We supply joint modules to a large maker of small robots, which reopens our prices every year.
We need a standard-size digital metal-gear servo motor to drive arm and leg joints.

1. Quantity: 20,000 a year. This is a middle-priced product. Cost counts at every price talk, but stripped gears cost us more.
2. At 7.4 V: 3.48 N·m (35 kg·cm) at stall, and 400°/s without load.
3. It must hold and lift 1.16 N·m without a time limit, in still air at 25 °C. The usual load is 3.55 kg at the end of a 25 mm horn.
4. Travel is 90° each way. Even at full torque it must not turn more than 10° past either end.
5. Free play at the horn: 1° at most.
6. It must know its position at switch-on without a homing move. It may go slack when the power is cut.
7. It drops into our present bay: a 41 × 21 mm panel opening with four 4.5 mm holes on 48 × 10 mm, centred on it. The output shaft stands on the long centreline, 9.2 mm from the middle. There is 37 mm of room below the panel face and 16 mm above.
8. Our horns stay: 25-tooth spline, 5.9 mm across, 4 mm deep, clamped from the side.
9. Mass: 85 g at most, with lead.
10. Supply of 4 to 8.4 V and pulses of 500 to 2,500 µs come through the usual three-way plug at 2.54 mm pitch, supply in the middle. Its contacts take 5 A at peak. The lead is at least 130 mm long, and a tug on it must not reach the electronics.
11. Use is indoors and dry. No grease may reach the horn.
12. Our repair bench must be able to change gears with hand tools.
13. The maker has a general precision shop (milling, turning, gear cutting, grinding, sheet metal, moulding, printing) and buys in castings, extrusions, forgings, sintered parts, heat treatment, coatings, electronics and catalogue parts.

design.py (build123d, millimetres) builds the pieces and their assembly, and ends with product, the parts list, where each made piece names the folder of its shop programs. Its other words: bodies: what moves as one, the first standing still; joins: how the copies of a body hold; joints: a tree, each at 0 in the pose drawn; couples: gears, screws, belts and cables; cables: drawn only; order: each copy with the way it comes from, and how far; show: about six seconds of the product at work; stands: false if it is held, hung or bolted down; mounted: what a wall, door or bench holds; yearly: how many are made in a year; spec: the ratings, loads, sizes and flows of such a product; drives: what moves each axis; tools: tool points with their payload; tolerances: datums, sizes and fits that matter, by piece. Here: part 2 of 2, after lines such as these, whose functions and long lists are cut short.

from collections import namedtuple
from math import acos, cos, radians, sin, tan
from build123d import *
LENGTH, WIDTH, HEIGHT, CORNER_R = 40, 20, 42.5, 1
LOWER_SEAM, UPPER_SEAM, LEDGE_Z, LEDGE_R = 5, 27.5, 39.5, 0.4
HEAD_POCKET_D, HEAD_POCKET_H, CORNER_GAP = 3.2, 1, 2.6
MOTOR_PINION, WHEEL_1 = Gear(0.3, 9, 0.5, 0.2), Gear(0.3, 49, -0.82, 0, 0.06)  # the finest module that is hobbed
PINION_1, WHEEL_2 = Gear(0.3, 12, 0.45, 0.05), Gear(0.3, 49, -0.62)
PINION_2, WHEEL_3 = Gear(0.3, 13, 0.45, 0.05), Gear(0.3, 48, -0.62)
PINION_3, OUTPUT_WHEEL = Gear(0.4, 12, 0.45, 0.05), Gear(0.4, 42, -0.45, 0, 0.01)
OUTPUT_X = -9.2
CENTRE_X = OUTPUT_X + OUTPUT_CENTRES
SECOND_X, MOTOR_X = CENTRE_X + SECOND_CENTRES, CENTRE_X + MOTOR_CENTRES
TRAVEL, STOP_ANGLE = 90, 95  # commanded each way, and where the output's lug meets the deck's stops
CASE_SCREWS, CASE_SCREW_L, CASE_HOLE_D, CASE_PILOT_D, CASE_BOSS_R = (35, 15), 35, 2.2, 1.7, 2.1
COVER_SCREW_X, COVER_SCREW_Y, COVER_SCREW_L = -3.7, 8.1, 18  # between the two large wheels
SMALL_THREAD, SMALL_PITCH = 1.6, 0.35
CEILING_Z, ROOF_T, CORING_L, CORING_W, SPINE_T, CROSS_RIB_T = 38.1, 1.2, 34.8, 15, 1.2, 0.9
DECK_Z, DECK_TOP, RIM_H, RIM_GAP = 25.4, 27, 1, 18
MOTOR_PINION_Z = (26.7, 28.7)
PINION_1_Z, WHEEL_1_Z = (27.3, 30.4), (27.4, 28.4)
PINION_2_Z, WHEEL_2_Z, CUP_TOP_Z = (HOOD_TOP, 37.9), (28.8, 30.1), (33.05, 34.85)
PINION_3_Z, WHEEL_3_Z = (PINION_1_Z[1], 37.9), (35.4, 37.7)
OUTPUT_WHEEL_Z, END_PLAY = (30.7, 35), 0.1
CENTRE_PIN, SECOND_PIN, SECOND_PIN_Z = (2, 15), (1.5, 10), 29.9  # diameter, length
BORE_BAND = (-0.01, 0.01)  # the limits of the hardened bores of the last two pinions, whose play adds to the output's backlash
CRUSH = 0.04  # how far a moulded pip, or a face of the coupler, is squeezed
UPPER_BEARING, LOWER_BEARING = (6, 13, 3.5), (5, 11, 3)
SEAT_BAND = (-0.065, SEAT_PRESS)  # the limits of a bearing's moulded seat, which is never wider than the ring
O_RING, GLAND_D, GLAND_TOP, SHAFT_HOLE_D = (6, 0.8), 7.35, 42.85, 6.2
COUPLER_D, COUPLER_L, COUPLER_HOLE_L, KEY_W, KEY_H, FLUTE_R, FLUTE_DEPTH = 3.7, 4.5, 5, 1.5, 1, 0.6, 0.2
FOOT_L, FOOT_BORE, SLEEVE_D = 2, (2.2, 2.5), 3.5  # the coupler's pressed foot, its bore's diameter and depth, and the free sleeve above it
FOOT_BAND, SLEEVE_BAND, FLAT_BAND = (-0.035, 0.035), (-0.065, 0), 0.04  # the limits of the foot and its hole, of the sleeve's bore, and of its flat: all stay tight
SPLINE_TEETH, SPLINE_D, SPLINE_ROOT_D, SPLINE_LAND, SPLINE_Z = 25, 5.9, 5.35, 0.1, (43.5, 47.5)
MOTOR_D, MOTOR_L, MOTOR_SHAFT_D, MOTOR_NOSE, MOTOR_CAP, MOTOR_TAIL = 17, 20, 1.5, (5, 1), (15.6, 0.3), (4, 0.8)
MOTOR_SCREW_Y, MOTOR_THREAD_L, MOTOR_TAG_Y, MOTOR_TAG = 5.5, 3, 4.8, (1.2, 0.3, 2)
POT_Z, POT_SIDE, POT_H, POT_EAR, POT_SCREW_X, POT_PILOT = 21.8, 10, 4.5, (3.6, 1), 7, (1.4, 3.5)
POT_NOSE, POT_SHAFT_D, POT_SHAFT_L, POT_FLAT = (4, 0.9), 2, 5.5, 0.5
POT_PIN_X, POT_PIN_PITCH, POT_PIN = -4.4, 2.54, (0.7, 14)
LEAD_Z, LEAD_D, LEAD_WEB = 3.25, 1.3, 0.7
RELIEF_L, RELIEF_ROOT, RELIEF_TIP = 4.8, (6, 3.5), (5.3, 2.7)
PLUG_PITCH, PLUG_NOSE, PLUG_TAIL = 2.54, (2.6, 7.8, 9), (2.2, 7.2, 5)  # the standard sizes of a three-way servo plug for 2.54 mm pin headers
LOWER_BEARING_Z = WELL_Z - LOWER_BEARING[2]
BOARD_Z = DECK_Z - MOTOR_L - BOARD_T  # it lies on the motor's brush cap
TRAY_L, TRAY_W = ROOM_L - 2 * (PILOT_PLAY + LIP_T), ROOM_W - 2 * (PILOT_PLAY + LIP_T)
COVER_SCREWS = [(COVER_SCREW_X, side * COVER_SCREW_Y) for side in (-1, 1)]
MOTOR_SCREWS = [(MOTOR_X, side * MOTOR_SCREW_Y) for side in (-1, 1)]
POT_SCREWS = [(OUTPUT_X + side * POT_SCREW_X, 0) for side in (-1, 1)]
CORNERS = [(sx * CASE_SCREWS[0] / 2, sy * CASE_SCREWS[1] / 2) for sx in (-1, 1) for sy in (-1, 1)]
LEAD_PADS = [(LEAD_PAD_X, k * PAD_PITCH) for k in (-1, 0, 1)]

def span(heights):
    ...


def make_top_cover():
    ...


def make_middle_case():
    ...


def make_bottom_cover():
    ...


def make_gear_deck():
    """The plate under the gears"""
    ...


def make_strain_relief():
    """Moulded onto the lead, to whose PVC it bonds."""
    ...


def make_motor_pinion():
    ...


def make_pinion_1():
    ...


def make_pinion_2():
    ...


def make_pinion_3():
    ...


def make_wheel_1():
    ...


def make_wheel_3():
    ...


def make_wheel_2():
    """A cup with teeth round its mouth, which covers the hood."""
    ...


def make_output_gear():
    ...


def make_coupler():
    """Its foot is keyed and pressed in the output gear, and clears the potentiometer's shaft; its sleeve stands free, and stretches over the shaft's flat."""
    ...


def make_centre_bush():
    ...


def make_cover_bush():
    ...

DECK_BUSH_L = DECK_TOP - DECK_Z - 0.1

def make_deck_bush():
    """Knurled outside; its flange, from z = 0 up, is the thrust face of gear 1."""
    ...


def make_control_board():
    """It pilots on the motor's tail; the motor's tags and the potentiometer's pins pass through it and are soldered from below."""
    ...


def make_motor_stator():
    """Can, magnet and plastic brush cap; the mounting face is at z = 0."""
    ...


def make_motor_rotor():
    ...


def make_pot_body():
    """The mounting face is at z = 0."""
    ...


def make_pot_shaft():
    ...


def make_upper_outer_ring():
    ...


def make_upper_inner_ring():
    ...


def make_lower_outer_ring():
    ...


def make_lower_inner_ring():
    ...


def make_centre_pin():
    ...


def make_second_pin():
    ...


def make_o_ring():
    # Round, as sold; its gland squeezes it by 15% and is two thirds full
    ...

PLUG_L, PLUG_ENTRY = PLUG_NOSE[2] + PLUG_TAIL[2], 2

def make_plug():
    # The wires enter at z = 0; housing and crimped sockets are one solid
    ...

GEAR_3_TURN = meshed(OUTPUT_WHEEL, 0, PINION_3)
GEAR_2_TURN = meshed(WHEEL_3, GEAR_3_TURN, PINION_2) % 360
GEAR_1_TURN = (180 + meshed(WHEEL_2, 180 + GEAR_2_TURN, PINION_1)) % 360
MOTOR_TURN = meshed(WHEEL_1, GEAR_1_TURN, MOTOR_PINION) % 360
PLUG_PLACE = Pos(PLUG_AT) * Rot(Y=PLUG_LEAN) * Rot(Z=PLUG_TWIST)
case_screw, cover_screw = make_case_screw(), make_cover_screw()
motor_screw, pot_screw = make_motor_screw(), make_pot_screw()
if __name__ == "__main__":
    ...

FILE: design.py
    assembly = Compound(children=[
        Location() * make_middle_case(),  # Middle case-1
        Location() * make_top_cover(),  # Top cover-1
        Location() * make_bottom_cover(),  # Bottom cover-1
        Location() * make_gear_deck(),  # Gear deck-1
        Location((0, 0, LEAD_Z)) * make_strain_relief(),  # Strain relief-1
        Location((0, 0, BOARD_Z)) * make_control_board(),  # Control board-1
        Location((CENTRE_X, 0, DECK_TOP)) * make_deck_bush(),  # Deck bush-1
        Location((CENTRE_X, 0, CEILING_Z)) * make_centre_bush(),  # Centre bush-1
        Location((SECOND_X, 0, CEILING_Z)) * make_cover_bush(),  # Cover bush-1
        Location((CENTRE_X, 0, DECK_TOP - DECK_BUSH_L)) * make_centre_pin(),  # Centre pin-1
        Location((SECOND_X, 0, SECOND_PIN_Z)) * make_second_pin(),  # Second pin-1
        Location((MOTOR_X, 0, DECK_Z)) * make_motor_stator(),  # Motor stator-1
        Location((MOTOR_X, 0, DECK_Z)) * make_motor_rotor(),  # Motor rotor-1
        Location((MOTOR_X, 0, MOTOR_PINION_Z[0]), (0, 0, MOTOR_TURN)) * make_motor_pinion(),  # Motor pinion-1
        Location((CENTRE_X, 0, PINION_1_Z[0]), (0, 0, GEAR_1_TURN)) * make_pinion_1(),  # First pinion-1
        Location((CENTRE_X, 0, WHEEL_1_Z[0]), (0, 0, GEAR_1_TURN)) * make_wheel_1(),  # First wheel-1
        Location((SECOND_X, 0, PINION_2_Z[0]), (0, 0, GEAR_2_TURN)) * make_pinion_2(),  # Second pinion-1
        Location((SECOND_X, 0, WHEEL_2_Z[0]), (0, 0, GEAR_2_TURN)) * make_wheel_2(),  # Second wheel-1
        Location((CENTRE_X, 0, PINION_3_Z[1]), (180, 0, -GEAR_3_TURN)) * make_pinion_3(),  # Third pinion-1
        Location((CENTRE_X, 0, WHEEL_3_Z[1]), (180, 0, -GEAR_3_TURN)) * make_wheel_3(),  # Third wheel-1
        Location((OUTPUT_X, 0, 0)) * make_output_gear(),  # Output gear-1
        Location((OUTPUT_X, 0, LOWER_BEARING_Z)) * make_coupler(),  # Coupler-1
        Location((OUTPUT_X, 0, LOWER_BEARING_Z)) * make_lower_outer_ring(),  # Lower bearing outer ring-1
        Location((OUTPUT_X, 0, LOWER_BEARING_Z)) * make_lower_inner_ring(),  # Lower bearing inner ring-1
        Location((OUTPUT_X, 0, CEILING_Z)) * make_upper_outer_ring(),  # Upper bearing outer ring-1
        Location((OUTPUT_X, 0, CEILING_Z)) * make_upper_inner_ring(),  # Upper bearing inner ring-1
        Location((OUTPUT_X, 0, GLAND_TOP - O_RING[1] / 2)) * make_o_ring(),  # Shaft seal-1
        Location((OUTPUT_X, 0, POT_Z)) * make_pot_body(),  # Potentiometer-1
        Location((OUTPUT_X, 0, POT_Z)) * make_pot_shaft(),  # Potentiometer shaft-1
        *[Location((x, y, HEAD_POCKET_H), (180, 0, 0)) * case_screw for x, y in CORNERS],  # Case screw
        *[Location((x, y, LEDGE_Z)) * cover_screw for x, y in COVER_SCREWS],  # Cover screw
        *[Location((x, y, DECK_TOP)) * motor_screw for x, y in MOTOR_SCREWS],  # Motor screw
        *[Location((x, y, POT_Z - POT_EAR[1]), (180, 0, 0)) * pot_screw for x, y in POT_SCREWS],  # Potentiometer screw
        PLUG_PLACE * make_plug(),  # Plug-1
    ])

# ================================================================ the lead inside the case
# The lead lies flat on the bench and curls up to its plug: (x, y, z, degrees turned toward -Y, degrees rising).
BENCH = LEAD_D / 2 + 0.05
LEAD_WAY = [(30, -0.3, 2.8, 8, -9), (42, -5, 0.9, 31, -4), (57, -16.5, BENCH, 42, 0), (75, -32.5, BENCH, 36, 0), (98, -43.3, BENCH, 16, 0),
            (118, -46, BENCH, 0, 0), (131, -46, 4.8, 0, 38), (140.2, -46, 19, 0, 74)]
WIRE_BEND_R, WIRE_SLOPE = 4, 65  # a core leaves its pad at this angle and bends level over the floor


def way(*points):
    return [["frame", list(place), list(heading)] for place, heading in points]


def lead_core(k, colour):
    """One core, from its pad under the board and through the strain relief to its socket; k counts across the ribbon."""
    x, y = LEAD_PADS[k + 1]
    slope = radians(WIRE_SLOPE)
    low = (x + WIRE_BEND_R * sin(slope), y, BOARD_Z - WIRE_BEND_R * (1 - cos(slope)))
    inside = [((x, y, BOARD_Z), (cos(slope), 0, -sin(slope))), (low, (1, 0, 0)), ((MOTOR_X - WIRE_BEND_R, k * LEAD_D, low[2]), (1, 0, 0)),
              ((TRAY_L / 2 - 3, k * LEAD_D, LEAD_Z), (1, 0, 0)), ((LENGTH / 2 + RELIEF_L, k * LEAD_D, LEAD_Z), (1, 0, 0))]
    stations = [Plane(Pos(px, py, pz) * Rot(Z=-turn) * Rot(Y=-rise)) for px, py, pz, turn, rise in LEAD_WAY]
    outside = [(station.origin + station.y_dir * k * LEAD_D, station.x_dir) for station in stations]
    plug = Plane(PLUG_PLACE)
    socket = [(plug.from_local_coords((0, k * PLUG_PITCH, z)), plug.z_dir) for z in (0, PLUG_ENTRY)]
    return {"d": LEAD_D, "finish": f"{colour} plastic", "through": way(*inside, *outside, *socket)}


# ================================================================ the product
STAGES = [("gear 3", "output", OUTPUT_WHEEL, PINION_3, "Third pinion-1", "Output gear-1"),
          ("gear 2", "gear 3", WHEEL_3, PINION_2, "Second pinion-1", "Third wheel-1"),
          ("gear 1", "gear 2", WHEEL_2, PINION_1, "First pinion-1", "Second wheel-1"),
          ("rotor", "gear 1", WHEEL_1, MOTOR_PINION, "Motor pinion-1", "First wheel-1")]
# The board limits the motor to 4.8 A, which is 17 mN m; times 287 and 0.75 (greased, friction 0.12), that is 3.7 N m.
# At 7.4 V the motor's 19,800 rpm give 400 degrees a second, after the drag of the gears.
# The lasting torque takes 1.1 A and 1.4 W to hold, and 1.5 A and 2.4 W to lift. With 6 K/W from winding to can, compound from can to case
# and 16 K/W from case to air of 25 C, the winding settles at 60 C holding and 92 C lifting; it is good to 130 C.
STALL_TORQUE, LASTING_TORQUE, SPEED, HORN_R = 3.48, 1.16, 400, 25
VOLTS, MOTOR_OHMS, CURRENT_LIMIT = 7.4, 1.06, 4.8
CASE_FINISH, GEAR_STEEL, WHEEL_STEEL = "#3b3e45 plastic", "case-hardening steel 16MnCr5", "alloy steel 42CrMo4"
MOTOR = f"coreless DC motor {MOTOR_D} x {MOTOR_L}, {VOLTS} V, 1.5 A lasting, 19800 rpm, 3.55 mN m an ampere, {MOTOR_OHMS} ohm, class B winding"
POT = f"rotary potentiometer 5k linear, 10 x 10, 220 degrees, 2 mm D shaft, straight pins {POT_PIN[1]} long"
GREASE = "synthetic lithium grease with MoS2, NLGI 2"  # 0.15 g in all
COMPOUND = "heat-sink compound, 1 W/m K"  # 0.1 g
ABOVE, BELOW = [0, 0, 1], [0, 0, -1]


def made(folder, material, finish):
    return {"folder": folder, "material": material, "finish": finish}


def thread(male, d, pitch, start, end):
    return {"male": male, "d": d, "pitch": pitch, "from": list(start), "to": list(end)}


def bearing(name, size, grams):
    return {"bought": f"ball bearing {name} open, greased, {size[0]} x {size[1]} x {size[2]}", "material": "bearing steel 100Cr6", "finish": "steel", "grams": grams}


def hard_pin(d, length):
    return {"bought": f"hardened ground dowel pin {d} h6 x {length}", "material": "bearing steel 100Cr6", "finish": "steel"}


def limits(*features):
    return {"features": list(features)}


def hinge(name, x, z, **more):
    return {"name": name, "type": "hinge", "on": "frame", "moves": name, "at": [x, 0, z], "axis": [0, 0, 1], **more}


def put(*copies, side=ABOVE, travel=20, **work):
    return {"put": list(copies), "from": side, "travel": travel, **work}


def copies(name, count):
    return [f"{name}-{k + 1}" for k in range(count)]


product = {
    "name": "Standard digital servo, 35 kg cm, steel gears",
    "yearly": 20000,
    "pieces": {
        "Middle case": made("middle_case", "aluminium 6063-T6", "#3b3e45 anodised aluminium"),
        "Top cover": made("top_cover", "PA6-GF30", CASE_FINISH),
        "Bottom cover": made("bottom_cover", "PA6-GF30", CASE_FINISH),
        "Gear deck": made("gear_deck", "PA6-GF30", "black plastic"),
        "Strain relief": made("strain_relief", "TPU", "#33353d plastic"),
        "Control board": made("control_board", "FR4", "green plastic"),
        "Deck bush": made("deck_bush", "brass C360", "brass"),
        "Centre bush": made("centre_bush", "brass C360", "brass"),
        "Cover bush": made("cover_bush", "brass C360", "brass"),
        "Motor pinion": made("motor_pinion", "brass C360", "brass"),
        "First pinion": made("first_pinion", GEAR_STEEL, "steel"),
        "First wheel": made("first_wheel", WHEEL_STEEL, "steel"),
        "Second pinion": made("second_pinion", GEAR_STEEL, "steel"),
        "Second wheel": made("second_wheel", WHEEL_STEEL, "steel"),
        "Third pinion": made("third_pinion", GEAR_STEEL, "steel"),
        "Third wheel": made("third_wheel", WHEEL_STEEL, "steel"),
        "Output gear": made("output_gear", GEAR_STEEL, "blackened steel"),
        "Coupler": made("coupler", "acetal (POM)", "white plastic"),
        "Centre pin": hard_pin(*CENTRE_PIN),
        "Second pin": hard_pin(*SECOND_PIN),
        "Motor stator": {"bought": MOTOR, "material": "steel", "finish": "zinc steel", "grams": 19,
                         "threads": [thread(False, SMALL_THREAD, SMALL_PITCH, (0, y, 0), (0, y, -MOTOR_THREAD_L)) for _, y in MOTOR_SCREWS]},
        "Motor rotor": {"bought": MOTOR, "material": "steel", "finish": "steel", "grams": 3},
        "Potentiometer": {"bought": POT, "material": "PBT-GF30", "finish": "black plastic", "grams": 1.1},
        "Potentiometer shaft": {"bought": POT, "material": "steel", "finish": "steel", "grams": 0.3},
        "Lower bearing outer ring": bearing("685", LOWER_BEARING, 0.85),
        "Lower bearing inner ring": bearing("685", LOWER_BEARING, 0.3),
        "Upper bearing outer ring": bearing("686", UPPER_BEARING, 1.4),
        "Upper bearing inner ring": bearing("686", UPPER_BEARING, 0.45),
        "Shaft seal": {"bought": f"ORING {O_RING[0]}x{O_RING[1]}", "material": "rubber NBR"},
        "Case screw": {"bought": f"thread-forming small pan head screw M2 x {CASE_SCREW_L}, cross recess", "material": "steel", "finish": "blackened steel",
                       "threads": [thread(True, 2, -0.4, (0, 0, 10 - CASE_SCREW_L), (0, 0, -CASE_SCREW_L))]},
        "Cover screw": {"bought": f"small countersunk screw M1.6 x {COVER_SCREW_L}, cross recess, with thread-locking patch", "material": "steel", "finish": "blackened steel",
                        "threads": [thread(True, SMALL_THREAD, SMALL_PITCH, (0, 0, -1), (0, 0, -COVER_SCREW_L))]},
        "Motor screw": {"bought": "ISO7045 M1.6x4 with thread-locking patch"},
        "Potentiometer screw": {"bought": "TAPPING 1.7x4"},
        "Plug": {"bought": "three-way servo plug, 2.54 mm pitch, with gold-plated crimp sockets, 5 A peak", "material": "PA6", "finish": "#33353d plastic", "grams": 0.6},
    },
    "bodies": {
        "frame": ["Middle case-1"],
        "output": ["Output gear-1", "Coupler-1", "Lower bearing inner ring-1", "Upper bearing inner ring-1", "Potentiometer shaft-1"],
        "gear 3": ["Third pinion-1", "Third wheel-1"],
        "gear 2": ["Second pinion-1", "Second wheel-1"],
        "gear 1": ["First pinion-1", "First wheel-1"],
        "rotor": ["Motor rotor-1", "Motor pinion-1"],
    },
    "joins": [["Control board-1", part, "solder"] for part in ("Motor stator-1", "Potentiometer-1")] + [[a, b, "press"] for a, b in (
        ("Deck bush-1", "Gear deck-1"), ("Centre bush-1", "Top cover-1"), ("Cover bush-1", "Top cover-1"),
        ("Centre pin-1", "Deck bush-1"), ("Second pin-1", "Gear deck-1"), ("Motor pinion-1", "Motor rotor-1"),
        ("First wheel-1", "First pinion-1"), ("Second wheel-1", "Second pinion-1"), ("Third wheel-1", "Third pinion-1"),
        ("Coupler-1", "Output gear-1"), ("Gear deck-1", "Middle case-1"),
        ("Lower bearing outer ring-1", "Gear deck-1"), ("Upper bearing outer ring-1", "Top cover-1"))],
    "joints": [
        hinge("output", OUTPUT_X, OUTPUT_WHEEL_Z[1], range=[-TRAVEL, TRAVEL]),
        hinge("gear 3", CENTRE_X, WHEEL_3_Z[0]),
        hinge("gear 2", SECOND_X, CUP_TOP_Z[1]),
        hinge("gear 1", CENTRE_X, WHEEL_1_Z[1]),
        hinge("rotor", MOTOR_X, DECK_Z),
    ],
    "couples": [{"follows": follows, "drive": drive, "ratio": -wheel.teeth / small.teeth, "between": list(pair)} for follows, drive, wheel, small, *pair in STAGES],
    "drives": [{"joint": "output", "by": ["Motor stator-1", "Motor rotor-1"], "rated": LASTING_TORQUE, "peak": STALL_TORQUE, "speed": SPEED, "brake": False}],
    # At the tip of a standard horn this load asks 0.87 N m; on a 100 mm arm it stalls the servo. No horn is fitted
    "tools": [{"on": "Output gear-1", "at": [OUTPUT_X, -HORN_R, SPLINE_Z[1]], "payload_kg": 3.55}],
    # Rails: V+, 4 to 8.4 V from the host through the plug, 4.8 A at most: red core; return by the green core (22 AWG).
    #        4 V, 10 mA, from regulator U2 on the board, for controller U1, the potentiometer and the thermistor.
    # Motor: H-bridge Q1 to Q4 (12 A) with gate driver U3, straight to its two tags. Shunt R1 and U1's comparator end each pulse at 4.8 A.
    # Heat: from that current and thermistor R9 under the motor, U1 works out the winding's temperature and lowers the limit from 110 C.
    # Potentiometer: 4 V, wiper to U1's converter, and ground, by its three pins. A lost wiper signal stops the drive.
    # Command: pulses of 500 to 2500 us, 3.3 or 5 V high, on the yellow core, to U1. There is no brake and no stop button: the host cuts V+.
    # U1's firmware is left out
    "cables": [lead_core(k, colour) for k, colour in ((-1, "green"), (0, "red"), (1, "yellow"))],
    "order": [
        {"group": "motor", "steps": [{"put": ["Motor stator-1", "Motor rotor-1"]}, put("Motor pinion-1", travel=5)]},
        {"group": "centre post", "steps": [{"put": ["Deck bush-1"]}, put("Centre pin-1", travel=5)]},  # pressed down to the anvil that the bush stands on
        {"group": "deck", "steps": [
            {"put": ["Gear deck-1"]}, put("@centre post", travel=10), put("Second pin-1", travel=10),
            put("Lower bearing outer ring-1", "Lower bearing inner ring-1", travel=10),
            put("@motor", side=BELOW, travel=10), put(*copies("Motor screw", 2)),
            put("Potentiometer-1", "Potentiometer shaft-1", side=BELOW, travel=30), put(*copies("Potentiometer screw", 2), side=BELOW, travel=30)]},
        {"group": "first gear", "steps": [{"put": ["First wheel-1"]}, put("First pinion-1", travel=5)]},
        {"group": "second gear", "steps": [{"put": ["Second wheel-1"]}, put("Second pinion-1", travel=5)]},
        {"group": "third gear", "steps": [{"put": ["Third pinion-1"]}, put("Third wheel-1", travel=5)]},
        {"group": "output shaft", "steps": [{"put": ["Output gear-1"]}, put("Coupler-1", side=BELOW, travel=8)]},
        {"group": "lid", "steps": [
            {"put": ["Top cover-1"]}, put("Centre bush-1", "Cover bush-1", side=BELOW), put("Shaft seal-1", side=BELOW, apply=GREASE),
            put("Upper bearing outer ring-1", "Upper bearing inner ring-1", side=BELOW)]},
        {"put": ["Middle case-1"]},
        put("@deck", travel=30, apply=COMPOUND),  # on the motor's can, to fill the gap in its pocket
        *[put(gear, apply=GREASE) for gear in ("@first gear", "@second gear", "@output shaft", "@third gear")],  # on pin, collars and teeth
        put("@lid", travel=25), put(*copies("Cover screw", 2), travel=25),
        # Plug, lead, strain relief and board come as one tested set; once it is seated, five joints are soldered on its open underside
        put("Control board-1", "Strain relief-1", "Plug-1", side=BELOW, travel=10),
        put("Bottom cover-1", side=BELOW, travel=10), put(*copies("Case screw", 4), side=BELOW, travel=35),
    ],
    "show": [{"move": {"output": angle}, "seconds": seconds} for angle, seconds in ((TRAVEL, 1), (-TRAVEL, 2), (45, 1.5), (-20, 1), (0, 0.5))],
    "tolerances": {
        **{piece: limits({"at": [OUTPUT_X, 0, z + size[2] / 2], "size": SEAT_BAND})
           for piece, z, size in (("Gear deck", LOWER_BEARING_Z, LOWER_BEARING), ("Top cover", CEILING_Z, UPPER_BEARING))},
        **{piece: limits({"at": [0, 0, span(heights) / 2], "size": BORE_BAND})
           for piece, heights in (("Second pinion", PINION_2_Z), ("Third pinion", PINION_3_Z))},
        "Output gear": limits({"at": [0, 0, LOWER_BEARING_Z + FOOT_L], "d": COUPLER_D, "size": FOOT_BAND}),
        "Coupler": limits({"at": [0, 0, FOOT_L / 2], "d": COUPLER_D + 2 * CRUSH, "size": FOOT_BAND},
                          {"at": [-POT_SHAFT_D / 2, 0, COUPLER_L - 1], "size": SLEEVE_BAND},
                          {"at": [POT_SHAFT_D / 2 - POT_FLAT - CRUSH, 0, COUPLER_L - 1], "place": FLAT_BAND}),
    },
    "stands": False, "mounted": ["Top cover-1", "Plug-1"],  # screwed down by its tabs; the plug hangs on its lead until the host's pins hold it
    "spec": {
        "size": [None, None, SPLINE_Z[1]],  # the lead lies as it falls
        "grams": 70,
        "volts": VOLTS,
        "loads": [{"joint": "output", "newton_metres": STALL_TORQUE}],
    },
}
